Builders of automated guided vehicles need a ready-made, spring-loaded drive wheel unit: one module that drives and steers a wheel and keeps it pressed on an uneven floor. Castors normally carry the vehicle. When a ramp edge lifts them, this wheel takes its full rated load. Vehicles work two shifts indoors on dry sealed concrete (friction 0.6). Their 48 V servo drives stay in the vehicle.

The unit bolts to a vertical chassis face 138 mm from the steering axis. Four M12 bolts sit at ±55 and ±83 mm, 567.5 mm above the floor at normal ride height. Two M10 bolts sit 327.5 mm lower at ±83 mm, each with 6 mm dowels 22.5 mm above and below. Both rows have keyways at ±115 mm, 32 wide, 15 high and 8 deep. From 100 mm above the lower bolts down to the floor, the face has a recess 140 mm wide and 22 mm deep.

The maker is a mid-sized drive builder with general machining, gear cutting, sheet metal and assembly. Its suppliers cover mouldings, forgings, every kind of casting, extrusions, rubber, heat treatment and plating.

| Target | Value |
|---|---|
| Volume | 400 a year |
| Rated wheel load | 1,200 kg |
| Wheel diameter | 230 mm |
| Traction / steering power | 2.5 kW / 400 W |
| Speed | at least 1.0 m/s |
| Continuous pull | at least 1.6 kN |
| Parking torque at wheel, power off | 480 N m |
| Steering | ±90°, 450 N m, quarter turn within 2.5 s |
| Floor unevenness | ±25 mm |
| Size, swing included | 320 x 360 mm, 700 high |
| Mass | at most 90 kg |
| Protection | IP65 |
| Works cost / tooling | €3,500 each / €50,000 in all |

---

Coordinates: z up from the floor with the wheel fully drooped, steering axis at x = y = 0, chassis at +x.

**What the floor asks**

1. **Two load cases.** In normal running the castors carry the vehicle, and the wheel only needs grip. A pull of 1.6 kN at friction 0.6 needs 2.7 kN on the floor. When a bump lifts the castors, the wheel takes 1,200 kg x 9.81 = 11.8 kN. Springs serve the first case and solid stops the second.

**Turning the wheel without twisting cables**

2. **The traction motor stands upright on the steering axis and does not steer.** Only the gearbox turns beneath it. A motor lying beside the wheel would start at the tread's face, 26 mm from the axis. With its length of 207 mm it would swing at 233 mm, far outside the recess, and its 62 A leads would twist. The upright motor ends at 546 mm, under the 700 limit. The price is a coupling: a quarter turn of steering rolls the wheel 90°/30 = 3°, or 6 mm of tread, which the drives must correct.

3. **The traction ratio is 30:1.** A speed of 1.0 m/s allows at most 36:1 from 3,000 rpm. Parking torque of 480 N m from a 16 N m brake needs 30:1. A worm at about 70% efficiency could just meet the pull at 36:1, with 7.96 x 36 x 0.7 / 0.115 = 1.74 kN, but it would turn 750 W into heat in a small closed case. Gears at 90% lose 250 W. I use a helical pair, 13:88, at 64 mm centres, then a bevel pair, 9:40, which gives 30.09:1. At 90% efficiency the wheel gets 215 N m, or 1.87 kN.

4. **The bevel teeth are straight.** Spiral teeth would run quieter and carry more, but need special cutting. The cost aim decides: gaps milled one by one in an indexing fixture, case hardened, then lapped as a pair. Contact stress is estimated at 1,330 MPa at rated torque against about 1,500 MPa for hardened 16MnCr5. That is to be tested.

5. **The steering ratio has a narrow window.** A 400 W motor gives 1.273 N m. At 85% efficiency, 450 N m needs 416:1, and the quarter turn allows at most 500:1. A bought 50:1 planetary gearhead and a 16:133 gear pair, module 2, give 415.6:1 and 43°/s. The gearhead's output sees about 450 / 8.3 = 54 N m of its rated 65. The pinion hangs below the gearhead without a bearing of its own, which keeps the ear simple but lets it deflect. How that loads the ends of the teeth must be calculated.

**Keeping the wheel upright over a bump**

6. **Two vertical guide rods, not a swinging arm.** A 200 mm arm would tilt ±7° over ±25 mm, and the 70 mm tread would run on one edge. The rods stand at x = 115, y = ±115. They are fixed in the carrier and slide in bushes in two crossbars. Travel is 61 mm.

7. **Rod size comes from the overhang.** The wheel steered 90° at the bump stop is close to the worst pose. Its load then lies 115 mm from the rods, and 1.87 kN of traction acts at the floor, 226 mm below the lower bushes. The upper bushes, 316 mm higher, take (11.8 x 115 + 1.87 x 226) / 316 = 5.6 kN, or 2.8 kN a rod. The lever from there to the spring seat is 190 mm: 535 N m / 1,357 mm³ = 395 MPa in a 24 mm rod. A 20 mm rod would see 680 MPa, too near the yield of heat-treated 42CrMo4 (about 750) once peak torque and shocks are added.

8. **The springs press; they do not carry.** Each has 7 mm wire, is 42 mm outside and gives about 33 N/mm. Fitted 13 mm short, the pair gives 0.85 kN drooped, 2.8 kN at mid-stroke and 4.8 kN at the stop. About 70 kg of moving parts adds 0.7 kN on the floor. At the stop the wire sees about 810 MPa, so more preload would tire it. In a 25 mm dip the pair is down to 1.2 kN, which with the moving parts grips for only 1.1 kN of pull. A third spring, midway between the rods, makes up for it, friction in the bushes left out. It has 6.5 mm wire, is 48 mm outside, gives about 16 N/mm and is fitted 44 mm short: 0.7 kN drooped, 0.8 kN in that dip, 1.2 kN at mid-stroke and 1.7 kN at the stop, where its wire also sees about 810 MPa. A post under the top crossbar keeps it from buckling, and a stand lifts its foot over a screw of the slewing bearing and past the lifting eyes. The price is another 1.2 kN off the castors at normal height. Washers on the rods' ends stop both directions.

**Carrying 1,200 kg to the chassis**

9. **Bearings.** Two 30208 taper rollers carry the wheel shaft. The load hangs outboard, so under the vertical load alone the outer one takes at most about 11.8 x 51 / 33 = 18 kN, reckoned between the rollers' middles, against a static rating near 68 kN. A sealed four-point slewing bearing joins gearbox and carrier.

10. **The lower crossbar bows round the steering ring.** A straight bar would cut through the 275 mm ring guard. The bow reaches x = 153, inside the chassis recess.

**Choosing processes for 400 a year**

11. **Five ductile-iron sand castings:** carrier, gear housing, lid, cover and wheel centre. Milling the carrier from solid would start with about 75 kg of steel for a piece estimated at 13 kg. One large die-casting tool could use up the tooling budget. Sand casting asks for draft, rounded feet and machined seats only where parts meet.

12. **The rest follows its shape.**
   - Crossbars: milled C45, zinc plated. The third spring's post is turned from the same steel, its stand from aluminium.
   - Gears: 16MnCr5, case hardened. Spur and helical teeth are hobbed.
   - Motor housings: 6063 extrusions, so fins and long bolt ports need no milling.
   - Ring guard and motor cap: spun sheet, which needs a former and no press die.
   - Tread: polyurethane rubber, pressed and cured on a keyed iron rim.
   - Insulating blocks: milled phenolic laminate.

**Bought parts**

Stators and rotors, brakes, gearhead, bearings, seals, sockets, magnets, shims, keys and fasteners.

**Wiring**

- Traction phases: three M6 terminals, copper bars through an insulating block, then the winding leads.
- One signal socket serves the traction encoder, brake and thermistor. One socket serves the whole steering motor; the lead to its brake passes the stator in a groove of the extruded tube.
- Both motors ride on the carrier, so the vehicle's cables need slack for 61 mm of lift but none for steering.
- Absolute encoders count turns on a standby supply that stays on, so the heading is known at power-up.

**Assembly**

1. Build the bevel pinion with its bearings, retainer, helical gear and nut.
2. Fit the wheel shaft in the housing, lower the pinion group in, screw its retainer down through holes in the helical gear, fit the crown gear and close the cover.
3. Add lid, ring gear, slewing bearing, ring guard and carrier. Press the third spring's stand onto the carrier.
4. Lower the traction rotor into mesh. Add stator housing, shield, brake, encoder and cap.
5. Fit gearhead and steering pinion, then build the steering motor upward. Its brake comes with the rotor and is screwed to the front shield before the stator goes on.
6. Add lower crossbar, rods, springs, top crossbar and end washers. A clamp holds the top crossbar down against 1.6 kN until the washers' screws are in.
7. Bolt on the wheel.

**Service**

The wheel comes off with five M14 bolts. Four M4 screws open the traction brake and encoder. Before the rods' upper screws come out, a clamp must hold the top crossbar, or the three springs throw it up. Oil has a drain plug in the cover and a level screw in the housing.

**Check against the brief**

| Target | Verdict |
|---|---|
| 1,200 kg | To be tested; rods and wheel bearings pass their static sums, but the rods' fatigue at the spring seats is still to be reckoned |
| 230 mm wheel; 2.5 kW and 400 W | Wheel met; motors rated so, but see the heat under pull |
| 1.0 m/s | Met, 1.2 |
| 1.6 kN pull | Torque met, 1.87 at normal height. Holding it continuously isn't shown: the motor turns 48 x 62 - 2,500 = 476 W into heat. The winding's temperature has to be worked out, and may call for a fan. In a 25 mm dip the floor carries 1.21 + 0.81 + 0.7 = 2.72 kN, and the tyre grips for 2.72 x 0.6 = 1.63. Friction in the bushes uses up more than that 0.03, so the springs must press harder there |
| 480 N m parking | To be tested. The brake gives 16 x 30.09 = 481, but the bevel teeth then see about 1,330 x √(16 / 7.96) = 1,890 MPa, which is for short times only. Their static strength needs a sum, and the brake's 16 N m must be a guaranteed minimum. At normal height the tyre slips first |
| ±90°, 2.5 s | Met; 2.1 s at full speed, which leaves 0.4 s for starting and stopping |
| 450 N m steering | Met for the short times that steering takes. Turning the loaded wheel at standstill needs an estimated 190 N m, and the flanks then see about 1,110 MPa, shocks included, against about 1,500. Held for long, 450 N m would wear them, at 1,110 x √(450 / 190) = 1,710 MPa; the buyer must say how long it is needed |
| ±25 mm floor | Met, ±30.5 |
| Size | Met, 291 x 325 x 634 mm |
| 90 kg | To be weighed; estimate 84 |
| IP65 | To be tested; missed at the bare power terminals, where a dropped tool could also cause a short circuit and burns. The unit must get a sealed terminal cover with cable glands. How it seals across the motor's fins without costing too much cooling, and where three glands and their cables find room above the carrier, has to be worked out |
| Cost, tooling | Not costed; sand castings, straight bevel teeth, spun sheet and bought motor parts serve them, but parts and patterns must be priced before release |
| 400 a year | Not shown; the processes suit it, but 400 x 49 bevel gaps milled singly must fit the maker's hours |
| Two shifts | Life not shown; bevel teeth, bearings and tread are to be calculated for the vehicle's duty |
| Chassis face | Bolts met, 598 - 30.5 = 567.5 mm up and 327.5 lower; the keys fill their keyways and need clearance |

Two more weak spots stay open. There is no damper; whether the wheel hops must be found out by calculation. Peak traction torque can spin the wheel, so the drive must limit it.

A third is mended. Without a steering brake the servo alone would hold the angle, and if its power failed on the move the vehicle could swerve. Holding 450 N m takes 450 / 415.6 = 1.08 N m at the motor, so a spring-applied brake of 1.5 N m sits between its front shield and stator. It makes the motor 32 mm longer, and dearer.

The model below doesn't have the terminal cover yet, and that holds up its release even for trials.

design.py (build123d, millimetres) builds the pieces and their assembly, and ends with product, the parts list, where each made piece names the folder of its shop programs. Its other words: bodies: what moves as one, the first standing still; joins: how the copies of a body hold; joints: a tree, each at 0 in the pose drawn; stops: copies that meet at the end of a range; couples: gears, screws, belts and cables; springs: their two ends; cables: drawn only; order: each copy with the way it comes from, and how far; show: about six seconds of the product at work; stands: false if it is held, hung or bolted down; mounted: what a wall, door or bench holds; part_of: the larger machine; carries: the load of its use; yearly: how many are made in a year; spec: the ratings, loads, sizes and flows of such a product; lead: screwed in along its way; drives: what moves each axis; unit: two parts of one bought reducer or screw. Part 1 of 3:

FILE: design.py
"""Sprung vertical steer-and-drive wheel unit for an AGV: 230 mm wheel, 1,200 kg, 2.5 kW traction, 400 W steering.

The steering axis is x = y = 0, and +x points from the wheel to the spring frame.
Turned pieces are lists of (diameter, z) corners, with C(leg) for a chamfer and R(radius) for a round.
"""
from functools import cache
from math import acos, asin, atan, atan2, cos, degrees, hypot, pi, radians, sin, tan

from build123d import *


def C(leg):
    return "chamfer", leg


def R(radius):
    return "round", radius


def polar(radius, angle):
    return radius * cos(radians(angle)), radius * sin(radians(angle))


def circle_of(count, radius, first=0):
    return [polar(radius, first + k * 360 / count) for k in range(count)]


def both_sides(*points):
    return [(x, side * y) for x, y in points for side in ((1, -1) if y else (1,))]


def with_mirror(half):
    """An outline that is symmetric about its first axis, from one half."""
    return half + [(x, -y, *rest) for x, y, *rest in reversed(half) if y]


# ---------------------------------------------------------------- standards and fits
PITCH = {3: 0.5, 4: 0.7, 5: 0.8, 6: 1, 8: 1.25, 10: 1.5, 12: 1.75, 14: 2}
TAP_DRILL = {3: 2.5, 4: 3.3, 5: 4.2, 6: 5, 8: 6.8, 10: 8.5, 12: 10.2, 14: 12}
CLEAR = {3: 3.4, 4: 4.5, 5: 5.5, 6: 6.6, 8: 9, 14: 15}
COUNTERBORE = {3: 6, 4: 7.5, 8: 14}
CAP_HEAD = {3: (5.5, 2.5), 4: (7, 3), 5: (8.5, 4), 6: (10, 5), 8: (13, 6), 14: (21, 12)}  # ISO 4762: head, key
BUTTON_HEAD = {4: (7.6, 2.2, 2.5), 5: (9.5, 2.75, 3)}  # ISO 7380: head, height, key
SUNK_HEAD = {4: (8.96, 2.5), 8: (17.92, 5)}  # ISO 10642: head, key
COUNTERSINK = {size: head + 0.4 for size, (head, _) in SUNK_HEAD.items()}
LOCK_WASHER = {4: (4.3, 7, 0.5), 5: (5.3, 9, 0.6)}  # DIN 9250 S, ribbed and conical, pressed flat under a short screw's head: bore, outside, thickness
KEY_DEPTH = {6: (6, 3.5, 2.8), 8: (7, 4, 3.3), 10: (8, 5, 3.3)}  # DIN 6885, by width: height, in the shaft, in the hub
B6001, B6002, B6204, B6206 = (12, 28, 8), (15, 32, 9), (20, 47, 14), (30, 62, 16)  # bore, outside, width
B30205, B30208 = (25, 52, 16.25, 15, 13), (40, 80, 19.75, 18, 16)  # bore, outside, width, cone, cup
SLIP, WIDE_SLIP, BOND = 0.04, 0.12, 0.04  # play of a pilot, of one over 100 across, and of a bonded seat
PRESS, DOWEL_PRESS, SEAT = 0.07, 0.02, 0.01  # interference of a pressed seat, of an m6 pin and of a bearing seat
GEAR_PRESS, CROWN_PRESS = 0.04, 0.05  # of the two gears' hubs: friction alone holds 2.5 and 1.5 times the brake's torque
LEAD, FLOAT, SHIM = 0.5, 0.4, 0.5  # lead-in chamfer; end float of the steering rotor; a shim pack, picked to set the bevel mesh
DRAFT, PRESSURE_ANGLE = 1, 20

# ---------------------------------------------------------------- wheel
WHEEL_D, WHEEL_W, WHEEL_X, TREAD_EDGE = 230, 70, -44, 5
AXLE_Z = WHEEL_D / 2
CENTRE_D, WEB_T, WHEEL_PILOT = 166, 15, 75
RIM_D, RIM_FLANK = 186, 12  # under the tread
WHEEL_BOLTS = circle_of(5, 52.5)  # M14
FLANGE_X, FLANGE_D, FLANGE_T = WHEEL_X + WEB_T, 132, 15

# ---------------------------------------------------------------- traction gearing, 30:1 in two stages
LAY_X = 64  # motor axis to bevel pinion
HELICAL_M, MOTOR_TEETH, GEAR_TEETH, HELICAL_BACKLASH = 1.25, 13, 88, 0.12
SHIFT = 0.3  # profile shift, plus on the motor's pinion and minus on the gear
HELIX = degrees(acos(HELICAL_M * (MOTOR_TEETH + GEAR_TEETH) / 2 / LAY_X))
GEAR_W, GEAR_HUB, GEAR_NOSE, GEAR_HUB_D, GEAR_BORE, MOTOR_PINION_W = 18, 2, 6, 40, 24, 21  # the hub stands out under and over the teeth
GEAR_HOLE_D = 12  # over the retainer's screws, for driver and puller
# The bevel pair bears 1,330 MPa of contact stress at rated torque. It is run in with lapping paste and kept as a pair
BEVEL_M, BEVEL_TEETH, CROWN_TEETH, BEVEL_FACE = 3.4, 9, 40, 22
BEVEL_ADDENDUM, BEVEL_DEDENDUM, CROWN_ADDENDUM, BEVEL_THICK, CROWN_THICK = 1.5, 0.7, 0.45, 2.05, 1.03  # in modules
BEVEL_FOOT, BEVEL_FILLET = 0.27, 0.33  # in modules: where the pinion's involute ends under the pitch cone, and its root's radius
BEVEL_CONE = degrees(atan(BEVEL_TEETH / CROWN_TEETH))
CONE_LENGTH = BEVEL_M * hypot(BEVEL_TEETH, CROWN_TEETH) / 2

# ---------------------------------------------------------------- gear housing, from the axle
CASE_R, PARTING_X, LEG_BACK, LEG_FRONT, LEG_FRONT_Y, COVER_X = 84, 74, 38, 93, 76, 109
HEAD_UNDER, HEAD_TOP, HEAD_R, RAIL_END, PAN_R, TAIL_X, TAIL_W = 120, 154, 130, -43, 79, -91, 26
SNOUT_X, SNOUT_R, LAY_BOSS_R, RAIL_ROUND = -11, 47, 32, 10
CORBEL_X, CORBEL_Y, CORBEL_Z = 24, (58, 76), 108  # under the head, on the wheel's side of the leg
CROWN_ROOM_R, CROWN_ROOM_X, MOUTH_R, GEAR_ROOM_R, GEAR_FLOOR = 71, 48, 67, 59, 128  # the mouth as cored
PINION_ROOM_D, PINION_ROOM_Z = 42, 47
PRY_D, PRY_DEPTH, PRY_NOTCHES = 16, 2.5, circle_of(2, 86, 90)  # behind the cover's flange, at top and bottom
OIL_ROOM_X, OIL_ROOM_Y, OIL_WAY_Y = (51, 82), (36, 72), 53
COVER_PILOT, COVER_PILOT_L, COVER_T, COVER_H = 140, 8, 7, 13
COVER_SCREWS = circle_of(8, 77.5, 22.5)  # M6
PLUG_R, PLUG_SEAT, PLUG_D = 54, 8.5, 20  # M14 x 1.5
PLUG_WASHER, PLUG_BOSS_D, PLUG_BOSS_Z = (14.2, 18, 1.5), 24, -3.5
LEVEL_ANGLE, LEVEL_Z, LEVEL_DEPTH = 18, 140, 20  # M10 x 1, filler and oil level, behind the lower crossbar
LID_ORING_R, LID_ORING_CORD, LID_GROOVE = 62.5, 2, (2.5, 1.6)  # width, depth
LID_SCREWS, LID_DOWELS = both_sides((96, 63), (31, 70), (-30, 66), (-78, 0)), both_sides((0, 70))  # M8; 8 mm
DOWEL_SLOT = (9, 8 + SLIP)  # length, width: one dowel places the lid, the other only turns it true, in a slot that points at the first
LID_DOWEL_DEPTH, LID_THREAD, COVER_THREAD, RETAINER_THREAD, COVER_SEAT_L = 12, 14, 15, 10, 11
OUTER_CONE_X = -1  # wide face of the outer wheel bearing
OUTER_CUP_X, INNER_CUP_X = OUTER_CONE_X + B30208[2], CROWN_ROOM_X - B30208[4]  # shoulders
CROWN_X, CROWN_BACK, CROWN_BORE, CROWN_HUB, CROWN_WEB = INNER_CUP_X + B30208[2], 28, 38, 64, 16  # back and web from the apex
PULLER_HOLES = circle_of(2, 39, 90)  # M8, in the crown gear's web
LOWER_CONE_Z, LAY_WAY_L = 73, 67
LAY_COLLAR_Z, CROWN_HUB_Z = LOWER_CONE_Z - SHIM, CROWN_X + SHIM - LAY_X
LOWER_CUP_Z, UPPER_CONE_Z = LOWER_CONE_Z + B30205[2] - B30205[4], GEAR_FLOOR + B30205[2] - B30205[4]
LAY_NUT_Z, LAY_SHOULDER_D, WHEEL_SHOULDER_D = UPPER_CONE_Z + GEAR_HUB + GEAR_W + GEAR_NOSE, 47, 72
RETAINER_D, RETAINER_BORE, RETAINER_T, RETAINER_SCREWS = 78, 48, 4, both_sides(polar(32, 60), polar(32, 120))  # M4
CROWN_KEY, GEAR_KEY, BRAKE_KEY = (10, 36), (8, 22), (6, 18)  # width, length
CROWN_KEY_X, GEAR_KEY_Z = (CROWN_X + LAY_X + CROWN_BACK + SHIM) / 2, (UPPER_CONE_Z + LAY_NUT_Z - 1) / 2
CROWN_NUT, GEAR_NUT = (35, 1.5, 50, 11.3), (20, 1, 32, 9.6)  # GUK, with a nylon ring: thread, pitch, outside, height

# ---------------------------------------------------------------- lid, ring gear, slewing bearing, guard
LID_Z, LID_T, LID_R, LID_PILOT, LID_PILOT_H, LID_BOSS_D, LID_BOSS_H = AXLE_Z + HEAD_TOP, 9.5, 117, 196, 29, 60, 24
INPUT_SEAL, INPUT_HOLE, WHEEL_SEAL, NUT_ROOM = (28, 47, 7), 32, (55, 80, 8), (44, 16)
NUT_BOSS_W, NUT_BOSS_H = 56, 22
BREATHER_AT = (-12, 46)  # M10 x 1
STEER_RANGE, OVERTRAVEL = 90, 5  # to the stop, where a cast lug on the lid meets one under the carrier
LID_STOP_R, LID_STOP_ANGLE, LID_STOP_H, CARRIER_STOP_R = (28, 65), 35, 45.5, (41, 67)  # the angle is half the lug's
CARRIER_STOP_ANGLE = 180 - LID_STOP_ANGLE - STEER_RANGE - OVERTRAVEL
STEER_M, RING_TEETH, PINION_TEETH, STEER_BACKLASH, RING_W, PINION_W = 2, 133, 16, 0.12, 14.5, 22  # under the guards
STEER_R, STEER_ANGLE = STEER_M * (RING_TEETH + PINION_TEETH) / 2, 120
# Ring and pinion are both case hardened; their flanks bear about 1,110 MPa, shocks included, when the fully loaded wheel is turned at a standstill.
RING_Z = LID_Z + LID_T
RING_SCREWS, RING_DOWEL = circle_of(12, 109, -15), (-109, 0)  # M6; 6 mm
SHORT_RING_SCREWS, LONG_RING_SCREWS = RING_SCREWS[:2], RING_SCREWS[2:]  # the two over the oil end in the ring gear, the others in the lid
SLEW_Z, SLEW_H, SLEW_RING_H, SLEW_D, SLEW_BORE, RING_SCREW_SEAT = RING_Z + RING_W, 28, 25, 234, 148, 17
SLEW_INNER_H = 22  # it stands clear of the lid's spigot, which centres the outer ring
SLEW_SCREWS = circle_of(6, 86)  # M8
GUARD_T, GUARD_HUB_D, GUARD_D, GUARD_STEP, GUARD_H = 1, 240, 275, 27, 46
GUARD_TOP_HOLE_D, GUARD_GREASE_HOLE_D = 5, 6
GUARD_TOP_HOLES, GUARD_GREASE_HOLES = circle_of(8, 113.5), [polar(128.5, 90 + k * 45) for k in (-1, 0, 1)]

# ---------------------------------------------------------------- spring frame
ROD_X, ROD_Y, ROD_D, TRAVEL = 115, 115, 24, 61
BAR_L, BAR_W, TOP_BAR_H, TOP_BAR_Z, LOWER_BAR_H, LOWER_BAR_Z = 276, 46, 46, 575, 69, 236
BOW_INSIDE, BOW_OUTSIDE, BOW_BLEND = 139, 153, 10
BAR_KEY, BAR_KEY_ROUND = (8, 32, 15), 6
TOP_BAR_HOLES, LOWER_BAR_HOLE_Y, DOWEL_PITCH = (-83, -55, 55, 83), 83, 22.5  # M12; M10 between two 6 mm dowels
BUSH_D, BUSH_L, ROD_WAY, BAR_THREAD, BAR_DOWEL_DEPTH = 30, 36, 25, 16, 12
BUSH_LAND, BUSH_TAPER = 10, 1  # the bore opens both ways from a short land, so that a bent rod can rock in it
GREASE_GROOVE, GREASE_GROOVE_Z = (25.6, 2.5), 9  # diameter, width; one each side of the land, packed at assembly
ROD_Z = LOWER_BAR_Z - TRAVEL
ROD_L = TOP_BAR_Z + TOP_BAR_H - ROD_Z
ROD_WASHER_D, ROD_WASHER_T = 37, 5
SEAT_D, SEAT_L, SEAT_FLANGE_D, SEAT_FLANGE_T, SEAT_PAD_D = 33, 32, 40, 2, 39.5
SEAT_PRESS = 0.05  # the spring seat is a lighter press fit, as the carrier's wall is thin in front of it
ROD_PIN, ROD_PIN_DEPTH = (8, 32), 24  # where the rod's bending moment changes sign
SPRING_D, SPRING_WIRE, SPRING_COILS, SPRING_FREE = 42, 7, 17.5, 236

# ---------------------------------------------------------------- carrier, from its underside
CARRIER_Z = SLEW_Z + SLEW_H + GUARD_T
FLOOR, LEDGE, COLLAR_H, CHEEK_H, APRON, FOOT, FOOT_Y = 21, 28, 40, 97, 13, 16.5, 92
COLLAR_R, WELL_R, RELIEF_R, RAMP_X = 112, 100, 123, -44
EDGE_ROUND, APRON_ROUND = 2.5, 3
CHASSIS_GAP = 2  # the carrier rides clear of the face that the crossbars are bolted to
FRONT_X, CHEEK_BACK, CHEEK_Y, CHEEK_ROUND, CORNER_R, POCKET_X, POCKET_Y = ROD_X + BAR_W / 2 - CHASSIS_GAP, 72, 74, 18, 15, 90, 92
EAR_R, EAR_T, EAR_PILOT, EAR_HOLE = 52, 14, 48, 41
LUG_Y, LUG_W, LUG_END, LUG_Z, LUG_HOLE = -126, 28, -139, (6, 24), 12.5  # a tie point for the vehicle's harness
FLOOR_HOLES = both_sides((ROD_X, 46))  # M10, for DIN 580 lifting eyes
BACK_EYE = polar(85, 150)  # M10, for a swivel eye: on three legs the unit hangs upright
SLEW_PILOT_L, SLEW_SCREW_SEAT, MOTOR_SINK, MOTOR_PILOT, SHAFT_HOLE = 5, 12, 4, 112, 52
TIE_THREAD, EYE_THREAD, MOTOR_GROOVE_D, SEAT_DEPTH = 12, 19, 143, SEAT_L + 0.5
ROD_PIN_Z = CARRIER_Z + LEDGE - ROD_PIN_DEPTH
SPRING_Z = CARRIER_Z + LEDGE + SEAT_FLANGE_T
SPRING_L = TOP_BAR_Z - SPRING_Z
# The third spring, midway between the rods, has a stand that clears a carrier screw and the lifting eyes
MID_SPRING_D, MID_SPRING_WIRE, MID_SPRING_COILS, MID_SPRING_FREE = 48, 6.5, 15.5, 238
SPRING_STAND, STAND_SPIGOT, STAND_BORE = (44, 38), (34, 5), 22  # diameter, height
MID_SPRING_X, MID_SPRING_Z = FRONT_X - MID_SPRING_D / 2, CARRIER_Z + FLOOR + SPRING_STAND[1]
MID_SPRING_L = TOP_BAR_Z - MID_SPRING_Z
SPRING_POST, SPRING_BOSS = (32, 120), (29, 5)  # diameter, length: the post hangs from the top crossbar, the boss on the carrier holds the stand

# ---------------------------------------------------------------- traction motor
MOTOR_Z, MOTOR_L, FIN_D, FIN_ROOT_D, FINS, FIN_GAP = CARRIER_Z + FLOOR - MOTOR_SINK, 122, 142, 128, 52, 4.5
STATOR, STATOR_Z, ROTOR_BORE = (114, 66, 64, 16), 361, 32  # outside, bore, stack, end winding
WAVE_WASHER = (40, 46.5, 1.5)  # holds the rotor down against the helical thrust
WINDING_Z, THERMISTOR, THERMISTOR_Y = STATOR_Z + sum(STATOR[2:]), (4, 10), 44
TIE_LUGS = circle_of(4, 76, 45)
TIE_BOLTS, TIE_NOTCH_D = TIE_LUGS[::2], 11  # M6; the rim is notched over each lug
SHIELD_Z, SHIELD_D, BAND_D, BAND_H, SHIELD_H, RIM_H, RIM_BORE, SPIGOT_L = MOTOR_Z + MOTOR_L, 146, 148, 12, 23, 26, 142, 3
TIE_LUG_R, PAD_Y, PAD_W, SOCKET_Z, SOCKET_SCREW_X = 5.5, 76, 40, 14, 14
SHIELD_ROOM, SHIELD_ROOM_H, SHIELD_HOLE, CABLE_WAY, CABLE_WAY_Y, CABLE_WAY_Z = (58, 104), 12, 40, 13, (46, 60), 6
SOCKET_HOLE, SHIELD_THREAD = 8.2, 9
CAP_Z, CAP_D, CAP_H, CAP_T, CAP_FLANGE_D = SHIELD_Z + SHIELD_H, 120, 62, 1, 141
CAP_SCREWS = circle_of(4, 66, 55)  # M4
BRAKE_D, BRAKE_H, BRAKE_PLATE, BRAKE_DISC, BRAKE_ARMATURE, BRAKE_HUB_AF, BRAKE_BORE = 104, 34, 4, 7, 6, 30, 18
BRAKE_HEXAGON_L, BRAKE_NECK_D = 11, 28  # the hub's hexagon carries the disc, and its round neck runs inside the coil body
BRAKE_SCREWS = circle_of(3, 45, 30)  # M5
MOTOR_SHAFT_Z, BRAKE_HUB_Z, TOP_BEARING_Z = AXLE_Z + UPPER_CONE_Z, CAP_Z + BRAKE_PLATE, CAP_Z - 5 - B6204[2]
BLOCK, BLOCK_Z = (21, 67, 30), 382
FLAT_X, BLOCK_PLAY, BLOCK_SCREWS = -62, 0.25, [(side * 10.5, 21.5) for side in (1, -1)]  # play above and below the block, between the fins' ends; M4
TERMINAL_PITCH, TERMINAL_Z, BAR_PITCH = 21, 12.5, 13  # M6
NUT_H, THIN_NUT_H, WASHER_T, SPRING_WASHER_T = 5.2, 3, 1.6, 0.5  # M6
HEAD_POCKET, HEAD_POCKET_DEPTH = (14, 10.2, 3), 10  # length, width, corner: it keeps a terminal bolt from turning, and 6 off the housing
LEAD_BLOCK, NOTCH_W, LEAD_NECK = (10, 50, 17), 42, 11
PHASE_W, PHASE_T, PHASE_EYE, PHASE_BEND, PHASE_LEG, PHASE_DROP = 8, 3, 13, 3, 46, 58
PHASE_FAN = degrees(asin((TERMINAL_PITCH - BAR_PITCH) / PHASE_DROP))
PLATE_ANGLE, PLATE_ARC, PLATE_H, PLATE_T = 173, 26, 30, 0.5

# ---------------------------------------------------------------- encoders
BOARD_D, BOARD_T, BOARD_SCREWS, BOARD_SPACER = 46, 1.6, circle_of(3, 18.5, 90), 8  # M3
BOARD_HOLE, PLUG_Y, PLUG_Z = 3.2, 19, BOARD_SPACER - 2
HOLDER_D, HOLDER_AF, HOLDER_H, MAGNET, AIR_GAP = 22, 13, 12, (8, 3), 3  # the magnet is magnetised across; the sensor faces it, 1.2 into the gap
HOLDER_RISE = BOARD_SPACER - AIR_GAP - HOLDER_H  # from the face that carries the board
HOLDER_Z = CAP_Z + BRAKE_H + HOLDER_RISE

# ---------------------------------------------------------------- steering gearmotor
GEARHEAD_Z, GEARHEAD_D, GEARHEAD_H, GEARHEAD_RATIO, GEARHEAD_FLANGE, GEARHEAD_PILOT_L = CARRIER_Z + EAR_T, 64, 61, 50, (96, 65, 12), 4
GEARHEAD_SCREWS = both_sides(polar(41, 55), polar(41, 125))  # M5
PINION_Z, OUTPUT_D = RING_Z - 2.5, 22
SPLINE_D, SPLINE_M, SPLINES, SPLINE_PLAY = 18, 1.25, 13, 0.04
PINION_WASHER = (5.3, 25, 1.6)
PINION_BORE = SPLINE_D - 2 * SPLINE_M
BELL_D, BELL_Z, BELL_H, BELL_NECK_D, BELL_FLANGE_T, BELL_WINDOW = 40, 272, 29, 26, 3, (-12.5, 23)
SERVO_Z, SERVO_D, FRONT_H, TUBE_L, REAR_H, END_CAP_D, END_CAP_H = GEARHEAD_Z + GEARHEAD_H, 83, 16, 127, 29, 63, 21
TUBE_Z = SERVO_Z + FRONT_H
REAR_Z = TUBE_Z + TUBE_L
SERVO_BRAKE, SERVO_BRAKE_ROOM = (28, 58, 31), (3, 8)  # bore, outside, height; the disc's room, from the friction plate's foot
SERVO_BRAKE_Z, SERVO_BRAKE_SCREWS = TUBE_Z + SPIGOT_L, circle_of(4, 24.5)  # M4
SERVO_BRAKE_WAY = (32, 5.6, 7, 3.5)  # groove in the tube for the brake's lead, beside the socket: middle, depth and width
SERVO_PILOT, SERVO_SCREWS, SERVO_SCREW_SEAT, TUBE_BORE = 40, circle_of(4, 25, 45), 8, 62  # M4
SERVO_STATOR, SERVO_STATOR_Z, SERVO_ROTOR_BORE = (64, 35, 50, 13), 468, 18
SERVO_SHAFT_Z, SERVO_SHAFT_D, SERVO_FLAT, SERVO_FLAT_L = SERVO_Z - 24, 14, 6, 22
SERVO_TIES, SERVO_TIE_SINK, BAND_TIES, BAND_TIE_SEAT = circle_of(2, 36.75), 37, circle_of(2, 36.75, 90), 22  # M4
REAR_BORE, REAR_PLATE_Z, REAR_PLATE_T, REGISTER_D, REGISTER_H = 58, 13.5, 11, 58, 2.5
BAND_SCREW_ANGLES, SERVO_SOCKET_ANGLE = (45, 135, 225, 315), -45
BAND_SCREW_Z, SERVO_SOCKET_Z = 20.5, 8.5
SERVO_SOCKET_D, SERVO_SOCKET_L, SERVO_COLLAR_D, SERVO_SOCKET_R = 14, 9, 16, 40.5  # M14 x 1, on a spot face
END_CAP_SCREWS, END_CAP_SEAT = circle_of(2, 25.5, 135), 18  # M3
SERVO_CABLE_AT, SERVO_CABLE_WAY, CABLE_SLEEVE, SERVO_THREAD, END_CAP_T = (0, -25), 4.8, (3, 5), 10, 5
SERVO_BOARD_Z = REAR_Z + REAR_H + REGISTER_H
SERVO_HOLDER_Z, SERVO_BEARING_Z = SERVO_BOARD_Z + HOLDER_RISE, REAR_Z + REAR_PLATE_Z + 1


# ================================================================ sketches and cutters
def corners(points):
    """A closed outline as (point, middle of the arc that leads to it or None), its chamfers and rounds worked in."""
    path = []
    for k, (x, y, *finish) in enumerate(points):
        if not finish:
            path.append(((x, y), None))
            continue
        (kind, size), here = finish[0], Vector(x, y)
        back, on = ((Vector(*points[n % len(points)][:2]) - here).normalized() for n in (k - 1, k + 1))
        half = radians(back.get_angle(on)) / 2
        leg = size if kind == "chamfer" else size / tan(half)
        middle = here + (back + on).normalized() * (size / sin(half) - size)
        path += [(tuple(here + back * leg)[:2], None), (tuple(here + on * leg)[:2], tuple(middle)[:2] if kind == "round" else None)]
    return path


def face_of(path):
    """The face inside a closed outline, looking up."""
    starts = [path[-1][0]] + [point for point, _ in path[:-1]]
    spans = [(a, via, b) for a, (b, via) in zip(starts, path) if hypot(a[0] - b[0], a[1] - b[1]) > 1e-6]
    for way in (1, -1):
        face = Face(Wire([Edge.make_three_point_arc(*span[::way]) if span[1] else Edge.make_line(*span[::2 * way]) for span in spans[::way]]))
        if face.normal_at().Z > 0:
            return face
    return -face


def drafted(sketch, height, angle=DRAFT):
    """A prism whose walls lean in from its sketch."""
    face = sketch.face()
    plane = Plane(face)
    prism = Solid.extrude(face, plane.z_dir * height)
    return prism.draft([wall for wall in prism.faces() if abs(wall.normal_at().dot(plane.z_dir)) < 0.5], plane, angle)


def is_sharp(edge, faces):
    normals = [face.normal_at(edge @ 0.5) for face in faces if edge in face.edges()]
    return normals[0].get_angle(normals[-1]) > 5


def outline(points, plane=Plane.XY):
    return plane * face_of(corners(points))


def section(profile):
    """The half section of a turned piece."""
    return outline([(d / 2, z, *finish) for d, z, *finish in profile], Plane.XZ)


def sleeve(bore, outside, length, edge=LEAD):
    return [(bore, 0, C(edge)), (outside, 0, C(edge)), (outside, length, C(edge)), (bore, length, C(edge))]


def measured_from(datum, profile):
    return [(d, z - datum, *finish) for d, z, *finish in profile]


def turned(profile):
    with BuildPart() as piece:
        revolve(section(profile), Axis.Z)
    return piece.part


def drill_point(d):
    return d / 2 / tan(radians(59))


def drilled_depth(size, depth):
    """How deep the full diameter of a tap drill goes under a thread of that depth."""
    return depth + 3 * PITCH[size]


@cache
def tapped(size, depth):
    """A blind tapped hole, downward from z = 0."""
    core, floor = TAP_DRILL[size], drilled_depth(size, depth)
    return turned([(0, 1), (size, 1), (size, -depth), (core, -depth), (core, -floor), (0, -floor - drill_point(core))])


@cache
def seat(d, depth, lead=LEAD):
    """A flat-bottomed bore with a lead-in, downward from z = 0."""
    return turned([(0, 1), (d + 2 * lead, 1), (d + 2 * lead, 0), (d, -lead), (d, -depth), (0, -depth)])


@cache
def reamed(d, depth):
    """A blind reamed hole, drilled 1 mm deeper, downward from z = 0."""
    drill = round(d - 0.2, 1)
    return turned([(0, 1), (d, 1), (d, -depth), (drill, -depth), (drill, -depth - 1), (0, -depth - 1 - drill_point(drill))])


def up(z):
    return Plane.XY.offset(z)


def down(z):
    return Plane((0, 0, z), (1, 0, 0), (0, 0, -1))


def radial(angle, radius, z):
    """The plane that looks outward from a round piece."""
    return Plane((*polar(radius, angle), z), (*polar(1, angle + 90), 0), (*polar(1, angle), 0))


def keyseat(key, shaft_d, z):
    """The pocket for a round-ended key, on the +x side of a shaft."""
    width, length = key
    with BuildPart() as pocket:
        with BuildSketch(radial(0, shaft_d / 2 - KEY_DEPTH[width][1], z)):
            SlotOverall(length, width, rotation=90)
        extrude(amount=width)
    return pocket.part


def keyway(key, bore):
    """The slot in a hub, on its +x side."""
    width, reach = key[0], bore / 2 + KEY_DEPTH[key[0]][2]
    return outline(with_mirror([(0, width / 2), (reach, width / 2)]))


def half_tooth(radius, pitch_r, thickness):
    """Half the angle (radians) that an involute tooth takes at a radius."""
    alpha = radians(PRESSURE_ANGLE)
    here = acos(min(pitch_r * cos(alpha) / radius, 1))
    return thickness / 2 / pitch_r + tan(alpha) - alpha - tan(here) + here


def pitch_d(module, teeth, helix=0):
    return module * teeth / cos(radians(helix))


def twist(module, teeth, helix, height):
    return degrees(height * tan(radians(helix)) * 2 / pitch_d(module, teeth, helix))


def gear_outline(module, teeth, backlash, helix=0, shift=0):
    """Involute teeth, the first on +x."""
    pitch_r = pitch_d(module, teeth, helix) / 2
    alpha = atan(tan(radians(PRESSURE_ANGLE)) / cos(radians(helix)))
    root, tip, base = pitch_r - (1.25 - shift) * module, pitch_r + (1 + shift) * module, pitch_r * cos(alpha)
    start = max(root, base)

    def flank(radius, middle, side):
        here = acos(min(base / radius, 1))
        half = (pi / 2 + 2 * shift * tan(radians(PRESSURE_ANGLE))) / teeth - backlash / 2 / pitch_r + tan(alpha) - alpha - tan(here) + here
        return polar(radius, middle + side * degrees(half))

    path, mid = [], start + 0.4 * (tip - start)
    for middle in (k * 360 / teeth for k in range(teeth)):
        path += [(flank(root, middle, -1), polar(root, middle - 180 / teeth)), (flank(start, middle, -1), None),
                 (flank(tip, middle, -1), flank(mid, middle, -1)), (flank(tip, middle, 1), polar(tip, middle)),
                 (flank(start, middle, 1), flank(mid, middle, 1)), (flank(root, middle, 1), None)]
    return face_of(path)


def helical_teeth(teeth, helix, width, shift):
    return Solid.extrude_linear_with_rotation(gear_outline(HELICAL_M, teeth, HELICAL_BACKLASH, helix, shift), (0, 0, 0), (0, 0, width),
                                              twist(HELICAL_M, teeth, helix, width))


def spline_corners(root, tip, play=0):
    """The outline of the gearhead's splines between two diameters, with 30 degree flanks."""
    middle = SPLINE_D - 1.1 * SPLINE_M
    half = lambda d: degrees((pi * middle / SPLINES / 2 - play - (d - middle) * tan(radians(30))) / d)
    return [polar(d / 2, k * 360 / SPLINES + side * half(d)) for k in range(SPLINES) for d, side in ((root, -1), (tip, -1), (tip, 1), (root, 1))]


def sector(radii, half_angle):
    """A piece of a ring, about +x, with round corners."""
    (a, b), (c, d) = ([polar(radius, side * half_angle) for side in (-1, 1)] for radius in radii)
    face = face_of([(c, None), (d, (radii[1], 0)), (b, None), (a, (radii[0], 0))])
    return face.fillet_2d(2, face.vertices())


def bevel_point(cone, across, height, share=1):
    """A point of the back cone's plane at the gap on +x: across the gap and above the pitch cone, at a share of the cone's length."""
    a = radians(cone)
    return Vector(CONE_LENGTH * sin(a) + height * cos(a), across, CONE_LENGTH * cos(a) - height * sin(a)) * share


def bevel_flank(teeth, cone, thickness, height):
    """(across, height) of a gap's flank, from the equivalent spur gear on the back cone."""
    pitch_r = BEVEL_M * teeth / 2 / cos(radians(cone))
    radius = pitch_r + height * BEVEL_M
    angle = pi * BEVEL_M / 2 / pitch_r - half_tooth(radius, pitch_r, thickness * BEVEL_M)
    return radius * sin(angle), radius * cos(angle) - pitch_r


def pinion_gap():
    """Half a gap of the bevel pinion, from the root's middle outward: a flat root, a fillet, a straight foot and two arcs."""
    flank = lambda height: bevel_flank(BEVEL_TEETH, BEVEL_CONE, BEVEL_THICK, height)
    foot, root, radius = flank(-BEVEL_FOOT), -BEVEL_DEDENDUM * BEVEL_M, BEVEL_FILLET * BEVEL_M
    x, y = foot[0] - radius, root + radius
    return [((0, root), None), ((x, root), None), ((foot[0], y), (x + radius * sin(pi / 4), y - radius * cos(pi / 4))), (foot, None),
            (flank(0.3), flank(0)), (flank(BEVEL_ADDENDUM + 0.1), flank(0.95))]


def crown_gap():
    """Half a gap of the crown gear: a round root and a straight flank."""
    low, high = (bevel_flank(CROWN_TEETH, 90 - BEVEL_CONE, CROWN_THICK, height) for height in (-BEVEL_ADDENDUM, CROWN_ADDENDUM + 0.15))
    lean = atan2(high[0] - low[0], high[1] - low[1])
    radius = low[0] / cos(lean)
    centre = low[1] + radius * sin(lean)
    return [((0, centre - radius), None), (low, (radius * sin(pi / 4), centre - radius * cos(pi / 4))), (high, None)]


def gap_cutter(half, cone):
    """A tooth gap, which shrinks toward the apex."""
    def wire(share):
        edges, top = [], half[-1][0]
        for side in (1, -1):
            at = lambda p: bevel_point(cone, side * p[0], p[1], share)
            edges += [Edge.make_three_point_arc(at(a), at(via), at(b)) if via else Edge.make_line(at(a), at(b)) for (a, _), (b, via) in zip(half, half[1:])]
            edges += [Edge.make_line(at(top), at((top[0], 2 * BEVEL_M))), Edge.make_line(at((top[0], 2 * BEVEL_M)), at((0, 2 * BEVEL_M)))]
        return Wire(edges)
    return Solid.make_loft([wire(TOE - 0.03), wire(HEEL_RUN_OUT)], ruled=True)


def on_cone(cone, height, share=1):
    point = bevel_point(cone, 0, height * BEVEL_M, share)
    return round(2 * point.X, 2), round(point.Z, 2)


def spun(inside, thickness):
    """The profile of a spun shell from its inside (diameter, z, bend radius on the inside face; negative where it bends outward).
    It runs outward and downward, in square steps."""
    inner, outer = [], []
    for k, (d, z, bend) in enumerate(inside):
        flat = k in (0, len(inside) - 1) and z == inside[k - 1 if k else 1][1]
        inner.append((d, z, R(abs(bend))) if bend else (d, z))
        outer.append((d + 2 * thickness, z + thickness, R(abs(bend + thickness))) if bend else (d, z + thickness) if flat else (d + 2 * thickness, z))
    return inner + outer[::-1]


TOE, HEEL_RUN_OUT = 1 - BEVEL_FACE / CONE_LENGTH, 1.1  # shares of the cone's length
ALONG_X = Plane((0, 0, 0), (0, 0, -1), (1, 0, 0))  # a piece's z on the axle, its x downward


# ================================================================ spring frame
def bar_fittings(height):
    """The keys that locate a crossbar in the chassis, and the bores for its bushes."""
    with BuildPart() as keys:
        with Locations(*[(BAR_W / 2 + BAR_KEY[0] / 2, side * ROD_Y, height / 2) for side in (1, -1)]):
            Box(*BAR_KEY)
        fillet(keys.edges().filter_by(Axis.Z).group_by(Axis.X)[-1], BAR_KEY_ROUND)
    with BuildPart() as bores:
        with Locations(*[(0, side * ROD_Y, height) for side in (1, -1)]):
            add(seat(BUSH_D, BUSH_L))
            Cylinder(ROD_WAY / 2, 2 * height + 2)
    return keys.part, bores.part


def make_top_crossbar():
    keys, bores = bar_fittings(TOP_BAR_H)
    with BuildPart() as bar:
        Box(BAR_W, BAR_L, TOP_BAR_H, align=(Align.CENTER, Align.CENTER, Align.MIN))
        add(keys)
        add(bores, mode=Mode.SUBTRACT)
        with Locations(*[radial(0, BAR_W / 2, TOP_BAR_H / 2) * Pos(y, 0) for y in TOP_BAR_HOLES]):
            Hole(12 / 2)
        with Locations((MID_SPRING_X - ROD_X, 0, TOP_BAR_H)):
            Hole(CLEAR[8] / 2, TOP_BAR_H)
    return bar.part


def lower_bar_plan():
    """Two blocks and a bow round the ring guard."""
    with BuildSketch() as plan:
        Rectangle(BAR_W, BAR_L)
        with Locations((-ROD_X, 0)):
            Circle(BOW_OUTSIDE)
        split(bisect_by=Plane.YZ.offset(-BAR_W / 2))
        with Locations((-ROD_X, 0)):
            Circle(BOW_INSIDE, mode=Mode.SUBTRACT)
        fillet([v for v in plan.vertices() if abs(v.X - BAR_W / 2) < 0.01 and abs(v.Y) < ROD_Y], BOW_BLEND)
    return plan.sketch


def make_lower_crossbar():
    keys, bores = bar_fittings(LOWER_BAR_H)
    with BuildPart() as bar:
        extrude(lower_bar_plan(), LOWER_BAR_H)
        add(keys)
        add(bores, mode=Mode.SUBTRACT)
        with Locations(*[radial(0, BAR_W / 2, LOWER_BAR_H / 2) * Pos(side * LOWER_BAR_HOLE_Y, 0) for side in (1, -1)]):
            add(tapped(10, BAR_THREAD), mode=Mode.SUBTRACT)
            with Locations((0, DOWEL_PITCH), (0, -DOWEL_PITCH)):
                add(reamed(6, BAR_DOWEL_DEPTH), mode=Mode.SUBTRACT)
    return bar.part


BUSH_CLOSES = 0.05  # what the bore loses when the bush is pressed in
BUSH_BORE, TAPER_L = ROD_D + BUSH_CLOSES, (BUSH_L - BUSH_LAND) / 2
GUIDE_BUSH = sleeve(BUSH_BORE + 2 * TAPER_L * tan(radians(BUSH_TAPER)), BUSH_D + PRESS, BUSH_L) + [(BUSH_BORE, BUSH_L - TAPER_L), (BUSH_BORE, TAPER_L)]
ROD_WASHER = sleeve(CLEAR[8], ROD_WASHER_D, ROD_WASHER_T)
SPRING_SEAT = [(ROD_D, -SEAT_L, C(LEAD)), (SEAT_D + SEAT_PRESS, -SEAT_L, C(LEAD)), (SEAT_D + SEAT_PRESS, 0), (SEAT_FLANGE_D, 0),
               (SEAT_FLANGE_D, SEAT_FLANGE_T, C(LEAD)), (ROD_D, SEAT_FLANGE_T, C(LEAD))]
ROD_FIT, ROD_THREAD = ROD_D - 0.08, 20
GUIDE_ROD = [(0, 0), (ROD_FIT, 0, C(0.4)), (ROD_FIT, ROD_L, C(0.4)), (0, ROD_L)]


def make_guide_bush():
    with BuildPart() as bush:
        revolve(section(GUIDE_BUSH), Axis.Z)
        with Locations((0, 0, GREASE_GROOVE_Z), (0, 0, BUSH_L - GREASE_GROOVE_Z)):
            Cylinder(GREASE_GROOVE[0] / 2, GREASE_GROOVE[1], mode=Mode.SUBTRACT)
    return bush.part


def make_rod_washer():
    return turned(ROD_WASHER)


def make_spring_seat():
    with BuildPart() as collar:
        revolve(section(SPRING_SEAT), Axis.Z)
        with Locations(radial(0, 0, -ROD_PIN_DEPTH)):
            Hole(ROD_PIN[0] / 2)
    return collar.part


def make_guide_rod():
    with BuildPart() as rod:
        revolve(section(GUIDE_ROD), Axis.Z)
        with Locations(up(ROD_L), down(0)):
            add(tapped(8, ROD_THREAD), mode=Mode.SUBTRACT)
        with Locations(radial(0, 0, ROD_PIN_Z - ROD_Z)):
            Hole(ROD_PIN[0] / 2)
    return rod.part


def make_spring():
    with BuildPart() as spring:
        with BuildSketch():
            Circle(SPRING_D / 2)
            Circle(SPRING_D / 2 - SPRING_WIRE, mode=Mode.SUBTRACT)
        extrude(amount=SPRING_L)
    return spring.part


def make_middle_spring():
    with BuildPart() as middle:
        with BuildSketch():
            Circle(MID_SPRING_D / 2)
            Circle(MID_SPRING_D / 2 - MID_SPRING_WIRE, mode=Mode.SUBTRACT)
        extrude(amount=MID_SPRING_L)
    return middle.part


def make_spring_stand():
    (d, height), (spigot_d, spigot_h) = SPRING_STAND, STAND_SPIGOT
    bore, depth, top = SPRING_BOSS[0] - PRESS, SPRING_BOSS[1] + 0.5, height + spigot_h
    return turned([(STAND_BORE, depth), (bore, depth), (bore, 0, C(LEAD)), (d, 0, C(LEAD)), (d, height), (spigot_d, height), (spigot_d, top, C(1)), (STAND_BORE, top)])


def make_spring_post():
    d, length = SPRING_POST
    with BuildPart() as post:
        revolve(section([(0, 0), (d, 0, C(2)), (d, length, C(LEAD)), (0, length)]), Axis.Z)
        with Locations(up(length)):
            add(tapped(8, ROD_THREAD), mode=Mode.SUBTRACT)
    return post.part


# ================================================================ carrier
EAR_AT = Rot(0, 0, STEER_ANGLE) * Pos(STEER_R, 0)


def round_ended(radius, half):
    """A symmetric outline that closes behind x = 0 in a half circle."""
    path = corners([(0, radius)] + half + [(x, -y, *rest) for x, y, *rest in reversed(half)] + [(0, -radius)])
    return face_of([(path[0][0], (-radius, 0))] + path[1:])


def hollow(plan, floor, height):
    """A drafted pocket with a rounded foot."""
    with BuildPart() as pocket:
        add(drafted(up(floor) * plan, height, -DRAFT))
        fillet(pocket.edges().group_by(Axis.Z)[0], 3)
    return pocket.part


def ear_plan():
    with BuildSketch() as plan:
        Circle(WELL_R + 6)
        with Locations(EAR_AT):
            Circle(EAR_R)
        fillet([v for v in plan.vertices() if abs(hypot(v.X, v.Y) - WELL_R - 6) < 0.01 and v.Y > 1], 20)
    return plan.sketch


def collar_plan(*back_corner):
    return round_ended(COLLAR_R, [(CHEEK_BACK, COLLAR_R, R(15)), (CHEEK_BACK, BAR_L / 2, *back_corner), (FRONT_X, BAR_L / 2, R(CORNER_R))])


def lug_plan():
    return outline([(-LUG_W / 2, -WELL_R - 5), (-LUG_W / 2, LUG_END, R(8)), (LUG_W / 2, LUG_END, R(8)), (LUG_W / 2, -WELL_R - 5)])


def carrier_footprint():
    return (ear_plan() + collar_plan(R(APRON_ROUND)) + lug_plan()).face()


@cache
def carrier_casting():
    """The carrier's cast faces; it parts at its underside."""
    side = BAR_L / 2
    well = round_ended(WELL_R, [(CHEEK_BACK + 6, WELL_R, R(5)), (CHEEK_BACK + 6, CHEEK_Y, R(6)), (FRONT_X + 20, CHEEK_Y, R(5))])
    pocket = [(POCKET_X, POCKET_Y, R(20)), (FRONT_X + 20, POCKET_Y, R(5)), (FRONT_X + 20, side + 20, R(5)), (POCKET_X, side + 20, R(5))]
    with BuildPart() as body:
        add(drafted(collar_plan(), CHEEK_H))
        add(hollow(well, FLOOR, CHEEK_H), mode=Mode.SUBTRACT)
        for way in (1, -1):
            add(hollow(outline([(x, way * y, r) for x, y, r in pocket]), LEDGE, CHEEK_H), mode=Mode.SUBTRACT)
        shoulders = [edge for edge in body.edges().group_by(Axis.Z)[-1] if edge.center().X > FRONT_X - 3 or abs(edge.center().Y) > side - 3]
        fillet(shoulders, CHEEK_ROUND)
        with BuildSketch(Plane.XZ):  # the ribs sweep down from the cheeks into the collar
            with BuildLine():
                flat = Line((-side, COLLAR_H), (RAMP_X, COLLAR_H))
                ramp = TangentArc(flat @ 1, (CHEEK_BACK + 5, CHEEK_H), tangent=(1, 0))
                Polyline(ramp @ 1, (CHEEK_BACK + 5, CHEEK_H + 5), (-side, CHEEK_H + 5), flat @ 0)
            make_face()
        extrude(amount=BAR_L, both=True, mode=Mode.SUBTRACT)
        fillet([edge for edge in body.edges() if edge.bounding_box().max.Z > COLLAR_H - 1 and is_sharp(edge, body.faces())], EDGE_ROUND)
        with Locations(*[(x, y, LEDGE) for x, y in both_sides((ROD_X, ROD_Y))]):  # the spring seats lie on full pads
            Cylinder(SEAT_PAD_D / 2, EDGE_ROUND, align=(Align.CENTER, Align.CENTER, Align.MAX))
        add(drafted(ear_plan(), EAR_T))
        add(drafted(lug_plan(), LUG_Z[1]))
        with BuildSketch(mode=Mode.PRIVATE) as apron:  # it comes down in front of the ring guard, with a foot round each rod
            add(outline(with_mirror([(CHEEK_BACK, side, R(APRON_ROUND)), (FRONT_X, side, R(CORNER_R))])))
            Circle(RELIEF_R, mode=Mode.SUBTRACT)
        add(drafted(down(0) * apron.sketch.face(), FOOT))
        arch = [(-FOOT_Y, -FOOT), (-FOOT_Y + 6, -APRON), (FOOT_Y - 6, -APRON), (FOOT_Y, -FOOT)]
        extrude(outline(arch, Plane.YZ), BAR_L, mode=Mode.SUBTRACT)
    return body.part


def cast_lug(plan, height, floor_r):
    """A drafted lug with a fillet round its foot, on a thin round floor under z = 0."""
    with BuildPart() as lug:
        add(drafted(plan, height))
        foot = lug.edges().group_by(Axis.Z)[0]
        Cylinder(floor_r, 1, align=(Align.CENTER, Align.CENTER, Align.MAX))
        fillet([edge for edge in lug.edges() if any((edge @ 0.5 - other @ 0.5).length < 0.01 for other in foot)], 3)
    return lug.part


def carrier_stop():
    return down(-SLEW_PILOT_L) * cast_lug(sector(CARRIER_STOP_R, CARRIER_STOP_ANGLE), FOOT - SLEW_PILOT_L, CARRIER_STOP_R[1] + 4)


def make_carrier():
    with BuildPart() as carrier:
        add(carrier_casting())
        revolve(section([(0, 0), (SLEW_BORE - WIDE_SLIP, 0), (SLEW_BORE - WIDE_SLIP, -SLEW_PILOT_L, C(1)), (0, -SLEW_PILOT_L)]), Axis.Z)
        add(carrier_stop())
        boss_d, boss_top = SPRING_BOSS[0], FLOOR + SPRING_BOSS[1]
        add(Pos(MID_SPRING_X, 0) * turned([(0, FLOOR - 1), (boss_d, FLOOR - 1), (boss_d, boss_top, C(1)), (0, boss_top)]))
        with Locations((0, -COLLAR_R - LUG_W / 2 - 0.5, 0)):
            Box(2 * LUG_W, LUG_W + 1, 2 * LUG_Z[0], mode=Mode.SUBTRACT)
        # the floor is the traction motor's lower end shield
        groove = [(MOTOR_PILOT - WIDE_SLIP, FLOOR - MOTOR_SINK), (MOTOR_GROOVE_D, FLOOR - MOTOR_SINK), (MOTOR_GROOVE_D, FLOOR), (MOTOR_PILOT - WIDE_SLIP - 2 * LEAD, FLOOR), (MOTOR_PILOT - WIDE_SLIP, FLOOR - LEAD)]
        revolve(section(groove), Axis.Z, mode=Mode.SUBTRACT)
        with Locations(up(FLOOR)):
            add(seat(B6206[1], B6206[2]), mode=Mode.SUBTRACT)
            Hole(SHAFT_HOLE / 2)
            with Locations(*TIE_BOLTS):
                add(tapped(6, TIE_THREAD), mode=Mode.SUBTRACT)
            with Locations(*FLOOR_HOLES):
                add(tapped(10, EYE_THREAD), mode=Mode.SUBTRACT)
            with Locations(BACK_EYE):
                Hole(10 / 2, FLOOR)
            with Locations(*SLEW_SCREWS):
                CounterBoreHole(CLEAR[8] / 2, COUNTERBORE[8] / 2, FLOOR - SLEW_SCREW_SEAT, 2 * FLOOR)
        with Locations(*[(ROD_X, side * ROD_Y, LEDGE) for side in (1, -1)]):
            add(seat(SEAT_D, SEAT_DEPTH), mode=Mode.SUBTRACT)
            Hole(ROD_D / 2, 2 * LEDGE)
        with Locations((0, LUG_Y, LUG_Z[1])):
            Hole(LUG_HOLE / 2, LUG_Z[1])
        with Locations(EAR_AT * Pos(0, 0, EAR_T)):
            add(seat(EAR_PILOT, GEARHEAD_PILOT_L + BELL_FLANGE_T), mode=Mode.SUBTRACT)
            Hole(EAR_HOLE / 2, EAR_T)
            with Locations(*GEARHEAD_SCREWS):
                Hole(5 / 2, EAR_T)
    return carrier.part


# ================================================================ gear housing, cover and lid
def across(x, way=1):
    """The plane across the axle at x, with z as drawn, that looks along +x or, with y mirrored, along -x."""
    return Plane((x, 0, 0), (0, way, 0), (way, 0, 0))


def head_front():
    corner = (HEAD_R ** 2 - CASE_R ** 2) ** 0.5
    return face_of([((0, CASE_R), None), ((0, -CASE_R), None), ((corner, -CASE_R), None), ((corner, CASE_R), (HEAD_R, 0))])


def housing_casting(top=HEAD_TOP, cover_x=COVER_X, snout_x=SNOUT_X):
    """The housing's outside, drafted both ways along the axle from its parting."""
    high = HEAD_TOP + 20
    head = [(-CASE_R, HEAD_UNDER), (CASE_R, HEAD_UNDER), (CASE_R, high), (-CASE_R, high)]
    leg = face_of([((-CASE_R, high), None), ((-CASE_R, 0), None), ((CASE_R, 0), (0, -CASE_R)), ((CASE_R, high), None)])
    tail = [(-TAIL_W / 2, HEAD_UNDER + 8), (TAIL_W / 2, HEAD_UNDER + 8), (TAIL_W / 2, high), (-TAIL_W / 2, high)]
    with BuildPart() as front:
        add(drafted(outline(head, across(PARTING_X)), HEAD_R - PARTING_X + 1))
        extrude(head_front(), high, mode=Mode.INTERSECT)
    with BuildPart() as rails:
        add(drafted(outline(head, across(PARTING_X, -1)), PARTING_X - RAIL_END))
        fillet(rails.faces().sort_by(Axis.X)[0].edges().filter_by(Axis.Z), RAIL_ROUND)
    with BuildPart() as pan:
        revolve(section([(0, HEAD_UNDER + 2.5), (2 * PAN_R - 28, HEAD_UNDER + 2.5), (2 * PAN_R, HEAD_UNDER + 18), (2 * PAN_R, high), (0, high)]), Axis.Z)
    with BuildPart() as body:
        add(drafted(across(PARTING_X, -1) * leg, PARTING_X - LEG_BACK))
        add(rails.part)
        for side in (1, -1):
            corbel = [(side * CORBEL_Y[0], HEAD_UNDER + 5), (side * CORBEL_Y[0], CORBEL_Z, R(4)), (side * CORBEL_Y[1], CORBEL_Z, R(4)), (side * CORBEL_Y[1], HEAD_UNDER + 5)]
            add(drafted(outline(corbel, across(LEG_BACK + 1, -1)), LEG_BACK + 1 - CORBEL_X))
        add(pan.part)
        add(drafted(outline(tail, across(RAIL_END, -1)), RAIL_END - TAIL_X))
        chamfer(body.faces().sort_by(Axis.X)[0].edges().sort_by(Axis.Z)[0], 5)
        add(front.part)
        add(ALONG_X * turned([(0, PARTING_X), (2 * CASE_R, PARTING_X), (2 * (CASE_R - (cover_x - PARTING_X) * tan(radians(DRAFT))), cover_x), (0, cover_x)]))
        extrude(outline(with_mirror([(PARTING_X, CASE_R), (LEG_FRONT, LEG_FRONT_Y, R(6))])), HEAD_UNDER + 5)
        with Locations((LAY_X, 0, SNOUT_R - 7)):
            Cylinder(LAY_BOSS_R, HEAD_UNDER - SNOUT_R + 12, align=(Align.CENTER, Align.CENTER, Align.MIN))
        fillet([edge for edge in body.edges() if LAY_X - LAY_BOSS_R - 1 < edge.center().X < LEG_BACK + 1 and abs(edge.center().Z - HEAD_UNDER) < 2], 3)
        snout = [(0, snout_x), (2 * SNOUT_R, snout_x), (2 * SNOUT_R + 4, LEG_BACK, R(6)), (2 * SNOUT_R + 24, LEG_BACK), (2 * SNOUT_R + 24, LEG_BACK + 5), (0, LEG_BACK + 5)]
        add(ALONG_X * turned(snout))
        split(bisect_by=up(top), keep=Keep.BOTTOM)
    return body.part


def round_the_gears(radius):
    with BuildSketch() as plan:
        SlotCenterPoint((LAY_X / 2, 0), (LAY_X, 0), 2 * radius)
    return plan.sketch


def housing_rooms(top=HEAD_TOP + 1, front=COVER_X + 1):
    """The cored rooms: the crown gear's, the bevel pinion's, the helical pair's, and the oil ways between them."""
    mouth = COVER_X - COVER_SEAT_L
    with BuildPart() as rooms:
        add(ALONG_X * turned([(0, CROWN_ROOM_X), (2 * CROWN_ROOM_R, CROWN_ROOM_X, R(2.5)), (2 * CROWN_ROOM_R, mouth - 2), (2 * MOUTH_R, mouth + 2), (2 * MOUTH_R, front), (0, front)]))
        add(Pos(LAY_X, 0) * turned([(0, PINION_ROOM_Z), (PINION_ROOM_D, PINION_ROOM_Z, R(3)), (PINION_ROOM_D, GEAR_FLOOR + 5), (0, GEAR_FLOOR + 5)]))
        with BuildPart() as gears:
            extrude(up(GEAR_FLOOR) * round_the_gears(GEAR_ROOM_R), top - GEAR_FLOOR)
            fillet(gears.edges().group_by(Axis.Z)[0], 3)
        x0, x1 = OIL_ROOM_X
        for side in (1, -1):
            for y1, z1 in ((OIL_ROOM_Y[1], HEAD_UNDER - 4), (OIL_WAY_Y, GEAR_FLOOR + 5)):
                way = [(x, side * y, R(8)) for x, y in ((x0, OIL_ROOM_Y[0]), (x1, OIL_ROOM_Y[0]), (x1, y1), (x0, y1))]
                extrude(outline(way, up(20)), z1 - 20)
    return rooms.part

def make_gear_housing():
    with BuildPart() as housing:
        add(housing_casting())
        add(housing_rooms(), mode=Mode.SUBTRACT)
        with Locations(across(COVER_X)):
            add(seat(COVER_PILOT, COVER_SEAT_L + 2, 1), mode=Mode.SUBTRACT)
            with Locations(*PRY_NOTCHES):
                Hole(PRY_D / 2, PRY_DEPTH)
            with Locations(*COVER_SCREWS):
                add(tapped(6, COVER_THREAD), mode=Mode.SUBTRACT)
        with Locations(across(CROWN_ROOM_X)):
            add(seat(B30208[1], CROWN_ROOM_X - INNER_CUP_X, 1), mode=Mode.SUBTRACT)
            Hole(WHEEL_SHOULDER_D / 2, CROWN_ROOM_X - SNOUT_X)
        with Locations(across(SNOUT_X, -1)):
            add(seat(B30208[1], OUTER_CUP_X - SNOUT_X, 1), mode=Mode.SUBTRACT)
        with Locations((LAY_X, 0, GEAR_FLOOR)):
            add(seat(B30205[1], GEAR_FLOOR - LOWER_CUP_Z, 1), mode=Mode.SUBTRACT)
            Hole(LAY_SHOULDER_D / 2, LAY_WAY_L)
            with Locations(*RETAINER_SCREWS):
                add(tapped(4, RETAINER_THREAD), mode=Mode.SUBTRACT)
        with Locations(up(HEAD_TOP)):
            with Locations(*LID_SCREWS):
                add(tapped(8, LID_THREAD), mode=Mode.SUBTRACT)
            with Locations(*LID_DOWELS):
                add(reamed(8 - DOWEL_PRESS, LID_DOWEL_DEPTH), mode=Mode.SUBTRACT)
        with BuildSketch(up(HEAD_TOP)):
            add(round_the_gears(LID_ORING_R + LID_GROOVE[0] / 2))
            add(round_the_gears(LID_ORING_R - LID_GROOVE[0] / 2), mode=Mode.SUBTRACT)
        extrude(amount=-LID_GROOVE[1], mode=Mode.SUBTRACT)
        with Locations(radial(LEVEL_ANGLE, HEAD_R, LEVEL_Z)):
            Hole(10 / 2, LEVEL_DEPTH)
    return housing.part


ORING_D, ORING_CORD, ORING_Z, ORING_GROOVE = 136, 2.5, -4, 3.3
COVER_INSIDE = [(0, 2), (126, 2, R(1.5)), (127, -COVER_PILOT_L)]
COVER_OUTSIDE = [(2 * CASE_R, COVER_T, R(1.5)), (137, COVER_T, R(3)), (130, COVER_H, R(2)), (74, COVER_H, R(3)), (63, COVER_H - 5, R(3)), (0, COVER_H - 5)]
COVER_SPIGOT = [(COVER_PILOT - WIDE_SLIP, -COVER_PILOT_L, C(1)), (COVER_PILOT - WIDE_SLIP, 0), (2 * CASE_R, 0)]


def plug_boss():
    floor = COVER_INSIDE[0][1]
    return turned([(0, floor + 1), (PLUG_BOSS_D + 1, floor + 1), (PLUG_BOSS_D, PLUG_BOSS_Z, R(2)), (0, PLUG_BOSS_Z)])


def make_gearbox_cover():
    with BuildPart() as cover:
        revolve(section(COVER_INSIDE + COVER_SPIGOT + COVER_OUTSIDE), Axis.Z)
        with Locations((PLUG_R, 0)):
            add(plug_boss())
        groove = [(d, ORING_Z + side * ORING_GROOVE / 2) for d, side in ((ORING_D, -1), (COVER_PILOT, -1), (COVER_PILOT, 1), (ORING_D, 1))]
        revolve(section(groove), Axis.Z, mode=Mode.SUBTRACT)
        with Locations(*COVER_SCREWS):
            Hole(CLEAR[6] / 2)
        with Locations((PLUG_R, 0, COVER_H)):
            CounterBoreHole(14 / 2, PLUG_D / 2, COVER_H - PLUG_SEAT, COVER_H + COVER_PILOT_L)
    return cover.part


def lid_plan():
    with BuildSketch() as plan:
        Circle(LID_R)
        add(head_front())
    return plan.sketch


LID_SPIGOT = [(LID_PILOT - 22, LID_T - 1), (LID_PILOT - WIDE_SLIP, LID_T - 1), (LID_PILOT - WIDE_SLIP, LID_PILOT_H, C(LEAD)), (LID_PILOT - 13, LID_PILOT_H),
              (LID_PILOT - 14, LID_T, R(3)), (LID_PILOT - 22, LID_T)]


def boss(d, height):
    """A cast boss on the lid."""
    return turned([(0, LID_T - 1), (d + 10, LID_T - 1), (d + 10, LID_T), (d + 2 * (height - LID_T) * tan(radians(1.5 * DRAFT)), LID_T, R(3)), (d, height), (0, height)])


def lid_lugs():
    """The hump over the helical gear's nut, from the seal's boss to the spigot, and the steering stop."""
    hump = outline(with_mirror([(0, NUT_BOSS_W / 2, R(10)), (LID_PILOT / 2 + 5, NUT_BOSS_W / 2, R(3))]))
    with BuildPart() as lugs:
        add(up(LID_T) * cast_lug(hump, NUT_BOSS_H - LID_T, LID_R))
        add(up(LID_T) * Rot(0, 0, 180) * cast_lug(sector(LID_STOP_R, LID_STOP_ANGLE), LID_STOP_H - LID_T, LID_R - 1))
        Cylinder(LID_PILOT / 2 - 3, 2 * LID_STOP_H + 2, mode=Mode.INTERSECT)
    return lugs.part


def dowel_slot():
    with BuildSketch() as slot:
        with Locations(LID_DOWELS[1]):
            SlotOverall(*DOWEL_SLOT, rotation=90)
    return slot.sketch
